**Focus ring for 200 mm plasma etch**

**Who needs it**
- Chip plants with single-wafer etch chambers. The ring surrounds the wafer, evens out the etch at its edge and shields the powered pedestal. It wears and is replaced at chamber cleans.
- Volume: 400 a year. Unit cost aim: under $300.

**What it must fit** (heights from the pedestal's shoulder)
- Aluminium pedestal: 194.4 mm diameter, with a sharp-cornered flat 92.87 mm from the axis. The shoulder reaches out to 212 mm.
- Wafer: 200 mm with a 57.5 mm JEITA flat, aligned with the pedestal's. Its back lies at 25.5 mm.
- Insulator rim: 213 to 236 mm diameter, 5.5 mm high. Outside it, a ledge lies 1 mm below the shoulder.
- Optional cover ring, carried by our product: 199.5 mm bore, 0.4 mm edge bevels, 15 mm thick, 0.5 kg. It must stay below the wafer.

**Conditions**
- Cl2, HBr, fluorocarbon and oxygen plasma, 0.005 to 1.3 mbar.
- Product at 20 to 150 °C; pedestal at 20 to 100 °C.

**Targets**
- Wafer overlaps the product's inner wall by at least 2 mm all round.
- Never touches the wafer; gap beneath it at most 0.3 mm.
- No straight path for plasma to the metal below.
- Leaves no metal on the wafer.
- Plasma-facing surfaces Ra 1 µm or smoother.
- Lasts 300 RF hours; retired after 0.3 mm of wear.
- Survives a 100 N squeeze wherever gloved hands grip it.
- Outside diameter at most 270 mm, to keep the pumping passage open.
- Fitted without tools, in one orientation only.

**Maker**
- A technical glass and ceramics firm with machining, kilns, finishing and clean packing. Suppliers offer silicon, sintered ceramics, plastics, metalwork and coatings.

---

## What the chamber asks of a loose ring

Pressure is equal on all sides, so the process puts no pressure load on the ring. The loads are its own weight, a 0.5 kg cover and the technician's hands. The harder demands are plasma and heat.

The aluminium pedestal warms by 80 °C. Its radius grows by 97.2 × 23×10⁻⁶ × 80 = 0.18 mm. Whatever surrounds it needs at least that much cold clearance, including at the corners of the flat.

## A material that may wear but not contaminate

Some erosion is unavoidable, so what erodes has to leave as gas. Alumina resists plasma well, but its wear puts aluminium into the chamber. Silicon is clean, but chlorine and bromine plasmas etch it, and it conducts well enough to draw ion current away from the wafer.

I choose clear fused quartz, at least 99.99% SiO2. It insulates, its erosion products are gases of silicon and oxygen, and 150 °C is far below its strain point of about 1,120 °C. Its weakness is brittleness: I use 48 MPa as its design strength in tension.

## One body, resting on the shoulder

The ring has to cover the pedestal's side up to the wafer and its shoulder out past the insulator. A separate sleeve and flange would be simpler to make. But a loose sleeve 25.4 mm high with a 2 mm wall is too weak. A 100 N squeeze gives a moment of 0.318 × 100 × 98.5 = 3,130 N·mm on a section modulus of 25.4 × 2² / 6 = 16.9 mm³, or 185 MPa. The sleeve therefore becomes a collar on the flange, in one piece.

The ring rests by its own weight on a seat between 195 and 212 mm. Clamps or screws would add holes and point loads to a brittle part, and nothing in the process lifts it.

## Bore and flat: close, but never tight

The bore is 195 mm, a radial gap of 0.3 mm to the pedestal. About 0.12 mm remains when hot. A cold gap of 0.15 mm would close, and the pedestal would load the quartz in tension.

A plain round bore would come 1.7 mm outside the wafer at its flat and leave the pedestal open to plasma. So the bore has its own flat, 93.17 mm from the axis, which also keys the ring. The wafer overlaps the bore by 2.5 mm on the round and 2.6 mm at the flat.

The flat's corners have an 8 mm radius, which a 16 mm diamond tool can leave. That keeps 0.21 mm to the pedestal's sharp corners. A 16 mm radius would leave only 0.10 mm, less than the pedestal's growth.

## The collar under the wafer

Overall height is 25.4 mm, so the collar ends 0.1 mm below the wafer. I hold the height to ±0.05 mm, measured from a plate on which the seat stands.

The collar's outside is 199 mm. It fits the cover's 199.5 mm bore with 0.25 mm of radial gap, and the round part of its end stays in the wafer's shadow. This leaves a 2 mm wall, thickening to 6.3 mm at the flat.

The collar's root has a 0.5 mm radius. With the cover centred, its flat underside begins 0.65 mm from the collar, clear of the radius. A 1 mm radius would still stand about 0.06 mm high there and lift the cover.

## A groove that turns the plasma's path

The insulator's rim stands 5.5 mm above the shoulder. A flange that stopped inside the rim would leave a straight gap down to the pedestal. Instead, the flange passes over the rim and a lip comes down outside it. The groove runs from 212 to 237 mm and is 6.4 mm deep, giving 0.5 mm at each side of the rim and 0.9 mm above it. With the cold ring pushed fully sideways, 0.2 mm remains.

The lip is 3 mm thick and ends level with the seat. The insulator's ledge is 1 mm lower, so only the seat carries weight. The flange ends at 243 mm. A second groove and lip of the same widths would make it 274 mm, over the limit.

The flange is 9.5 mm thick, leaving 3.1 mm above the groove, or 2.8 mm after the permitted wear. A 15 mm cover then ends at 24.5 mm, 1 mm below the wafer's back. Even if its whole 4.9 N hung at the rim, the worn web, 666 mm round at the seat's edge, would see only 4.9 × 15.5 / (666 × 2.8² / 6) = 0.09 MPa, against 48 MPa.

Groove corners have 0.5 mm radii to soften the notch. Exposed edges are bevelled 0.4 mm against chipping, and the rim beside the cover's face 1 mm.

## Forming the blank before grinding it

Grinding the whole section from a cored slab is the simple route. With 0.5 mm of stock outside and a 184 mm core removed, that blank weighs about 1.2 kg for a 0.27 kg ring. That waste decides against it. Heavy-wall quartz tube is instead flared on a glass lathe over a 184 mm mandrel, and the flange and groove are shaped with formers. That blank needs roughly half the quartz.

Forming asks for a section round one axis, with slight draft and about 0.5 mm of stock on the other faces. The round mandrel stays inside the flat, so the bore is roughed with diamond core tools. The blank is annealed before grinding, to relieve forming stress.

Bore, flat and groove are then ground in one holding, so that they run true to each other. The ring is turned over on a spigot for the collar, flange face and rim. Seat and collar end are lapped, the seat flat within 0.05 mm. Polishing, a stress check in polarised light and acid cleaning finish it. There are no bought parts in the ring.

## Fitting it in the chamber

1. Cool and vent the chamber, remove any cover, clip a cap over the used ring's collar, lift the ring out and wipe the shoulder. A particle there would make the ring rock. Stand the used ring on a plate, groove down, take off the cap and measure the height of the collar's end where the wafer covers it. Clip the cap on again before lifting the ring.
2. Take a new ring if the used one would wear below 25.25 mm there, or by more than 0.3 mm elsewhere, before the next clean. Hold the ring by its flange, with its cap on, and look for cracks.
3. Turn the groove down, line up the flats and lower the ring. The bore's bevel leads it on.
4. See that it sits all round, open the clips and take off the cap, then add the cover if used.

## Check against the brief

- **Wafer overlap, 2 mm:** met; 2.2 mm at the bore's wall with the cold ring pushed fully to one side. The bevel sets the end face itself back by another 0.4 mm.
- **Gap under the wafer, 0.3 mm at most:** met for a new ring if the height tolerance is held; 0.05 mm cold at the tightest, 0.20 mm hot at the widest. Later in life, the 0.3 mm of wear permitted elsewhere would open the gap to as much as 0.5 mm. Where it lies beneath the wafer, the collar's end therefore has its own wear limit of 0.3 − 0.2 = 0.1 mm. I set it as a least height of 25.35 − 0.1 = 25.25 mm, measured at each clean from a plate on which the seat stands. With 0.05 mm for the pedestal's growth, the gap is then 25.5 − 25.25 + 0.05 = 0.30 mm. A ring that would wear below that height before the next clean is replaced. How fast the end wears, and so whether it lasts 300 RF hours, is to be tested.
- **No straight plasma path:** met at the outside, where the groove turns the path; missed by a sliver at the wafer. The wafer covers the bore gap from above, but a nearly level line through the 0.1 mm gap beneath it still reaches about the top 0.1 mm of the pedestal's side. The wafer's edge lies 2.8 mm out from the pedestal and 2.1 mm out from the collar's inner bevel, so a gap worn to its 0.3 mm limit bares 0.3 × 2.8 / 2.1 = 0.4 mm. These are narrow gaps, not vacuum seals. A rim just outside the wafer would block that line, but the cover could not pass over it. Question to the buyer: may the cover's bore grow, or may the sliver stay?
- **No metal on the wafer:** served by the quartz and acid cleaning; to be tested.
- **Ra 1 µm:** polished to 0.8 µm or better; to be measured.
- **300 RF hours:** to be tested. At the wafer's flat, up to 3.7 mm of the collar's end lies outside the wafer and will wear from above.
- **100 N squeeze:** missed at the collar. Across the flange, counting only a 3.1 mm thick web 24 mm wide, stress is 0.318 × 100 × 109.5 / 298 = 12 MPa, or 13 MPa with the web worn to 2.8 mm; the design strength is 48 MPa, so the flange meets it. The collar is estimated to bear only about 35 N, still to be tested. The pedestal and the cover's bore leave little room for a thicker wall, so the ring must be held by its flange, and a stiff, clear plastic cap, clipped to the flange, must shield the collar until the ring sits and again at removal, touching neither the collar nor the pedestal, which ends 0.1 mm higher. Its clips must hold the rim from the side, as the ledge is only 1 mm below, and open without lifting the ring; its stiffness and grip have to be worked out, and it is one more part to keep clean.
- **Diameter, 270 mm:** met, 243 mm.
- **Cover below the wafer:** met, by 1 mm.
- **Fitting without tools, one orientation:** no tools are needed, but one orientation is missed. The flat fixes the angle, yet the ring also slips on upside down, so the technician must check that the groove faces down. Closed across the bore, the collar's cap will keep the pedestal out from that side.
- **Temperature:** met at the nominal sizes, to be measured on each ring; the hot pedestal keeps about 0.12 mm at the bore and 0.03 mm at the flat's corners with the ring centred. A ring pushed off centre slides back as the pedestal grows. The corners are the tightest place, and an error of 0.03 mm there would close the gap, so they are gauged.
- **Cost, $300:** not costed. The formed blank saves quartz, but the single body is harder to make. Blank, grinding, finishing and cap have to be priced for 400 a year before release.

## A collar still unguarded

The model that follows has neither the cap nor a rim outside the wafer to block the sliver. Release waits for the cap, since a broken collar can cut a hand, for the buyer's answer on the sliver, and for the pricing. The least height of 25.25 mm is printed on every ring's pack, from the first ones on, since they keep the gap only while their collar's end is nearly new.

design.py (build123d, millimetres) builds the pieces and their assembly, and ends with product, the parts list, where each made piece names the folder of its shop programs. Its other words: bodies: what moves as one, the first standing still; order: each copy with the way it comes from, and how far; part_of: the larger machine; yearly: how many are made in a year; spec: the ratings, loads, sizes and flows of such a product.

FILE: design.py
import math

from build123d import *


BORE_D = 195  # slips over a pedestal of 194.4
FLAT_L = 57.5  # follows the 57.5 mm flat of a JEITA 200 mm wafer, and keys the ring to the pedestal
FLAT_CORNER_R = 8  # left by the diamond tool
HEIGHT = 25.4
COLLAR_D = 199  # in the chamber the collar points up and ends under the wafer's edge
FLANGE_D = 243
FLANGE_T = 9.5
GROOVE_IN_D = 212  # the groove caps the rim of the chamber's insulator
GROOVE_OUT_D = 237
GROOVE_DEPTH = 6.4
RIM_BEVEL = 1
BEVEL = 0.4
ROOT_R = 0.5  # at the collar's root; an upper ring with a 0.4 bevel clears it and lies flat
GROOVE_R = 0.5  # in the groove's corners

COLLAR_H = HEIGHT - FLANGE_T
GROOVE_Z = HEIGHT - GROOVE_DEPTH
FLAT_Y = math.sqrt(BORE_D**2 - FLAT_L**2) / 2


def make_focus_ring():
    with BuildPart() as ring:
        # Collar and flange
        with BuildSketch():
            Circle(COLLAR_D / 2)
        extrude(amount=COLLAR_H)
        with BuildSketch(Plane.XY.offset(COLLAR_H)):
            Circle(FLANGE_D / 2)
        extrude(amount=FLANGE_T)
        root, rim = ring.edges().filter_by_position(Axis.Z, COLLAR_H, COLLAR_H).sort_by(SortBy.RADIUS)
        fillet(root, ROOT_R)
        chamfer(rim, RIM_BEVEL)

        # Groove between the seat and the outer lip
        with BuildSketch(Plane.XY.offset(HEIGHT)):
            Circle(GROOVE_OUT_D / 2)
            Circle(GROOVE_IN_D / 2, mode=Mode.SUBTRACT)
        extrude(amount=-GROOVE_DEPTH, mode=Mode.SUBTRACT)
        fillet(ring.edges().filter_by_position(Axis.Z, GROOVE_Z, GROOVE_Z), GROOVE_R)

        # Bore with its flat
        with BuildSketch() as bore:
            Circle(BORE_D / 2)
            with Locations((0, -FLAT_Y)):
                Rectangle(BORE_D, BORE_D, align=(Align.CENTER, Align.MAX), mode=Mode.SUBTRACT)
            fillet(bore.vertices().group_by(Axis.Y)[0], FLAT_CORNER_R)
        extrude(amount=HEIGHT, mode=Mode.SUBTRACT)

        # Bevels against chipping, on both ends
        levels = ring.edges().group_by(Axis.Z)
        chamfer(levels[0] + levels[-1], BEVEL)
    return ring.part


if __name__ == "__main__":
    focus_ring = make_focus_ring()
    assembly = Compound(children=[
        Location((0, 0, 0)) * focus_ring,  # Focus ring-1
    ])

product = {
    "name": "Quartz focus ring, 195 mm",
    "yearly": 400,
    "part_of": "plasma etch chamber for 200 mm wafers",
    # The grade is semiconductor fused quartz, 99.99% SiO2 or purer
    "pieces": {"Focus ring": {"folder": "focus_ring", "material": "quartz glass", "finish": "clear"}},
    "bodies": {"ring": ["Focus ring-1"]},
    "order": [{"put": ["Focus ring-1"]}],
    "spec": {
        "size": [FLANGE_D, FLANGE_D, HEIGHT],
        "grams": 270,
        "wafer": 200,
        # These faces follow the chamber and have no standard
        "mates": [
            ["Focus ring-1", f"pedestal bore {BORE_D} with flat {FLAT_L}", [0, 0, HEIGHT], [0, 0, 1]],
            ["Focus ring-1", f"pedestal shoulder seat {BORE_D} x {GROOVE_IN_D}", [0, 0, HEIGHT], [0, 0, 1]],
            ["Focus ring-1", f"insulator groove {GROOVE_IN_D} x {GROOVE_OUT_D}", [0, 0, HEIGHT], [0, 0, 1]],
            ["Focus ring-1", f"upper ring seat {COLLAR_D}", [0, 0, COLLAR_H], [0, 0, -1]],
        ],
        "vacuum": ["Focus ring-1"],  # it lies wholly inside the vacuum and is no wall of it
        "mbar": 0.005,  # the process runs from 0.005 to 1.3 mbar
        "wetted": ["Focus ring-1"],
        "meets": ["Cl2", "HBr", "CF4 plasma", "O2 plasma"],
        "range_c": [20, 150],  # of the ring; the cooled pedestal in its bore stays under 100
    },
}
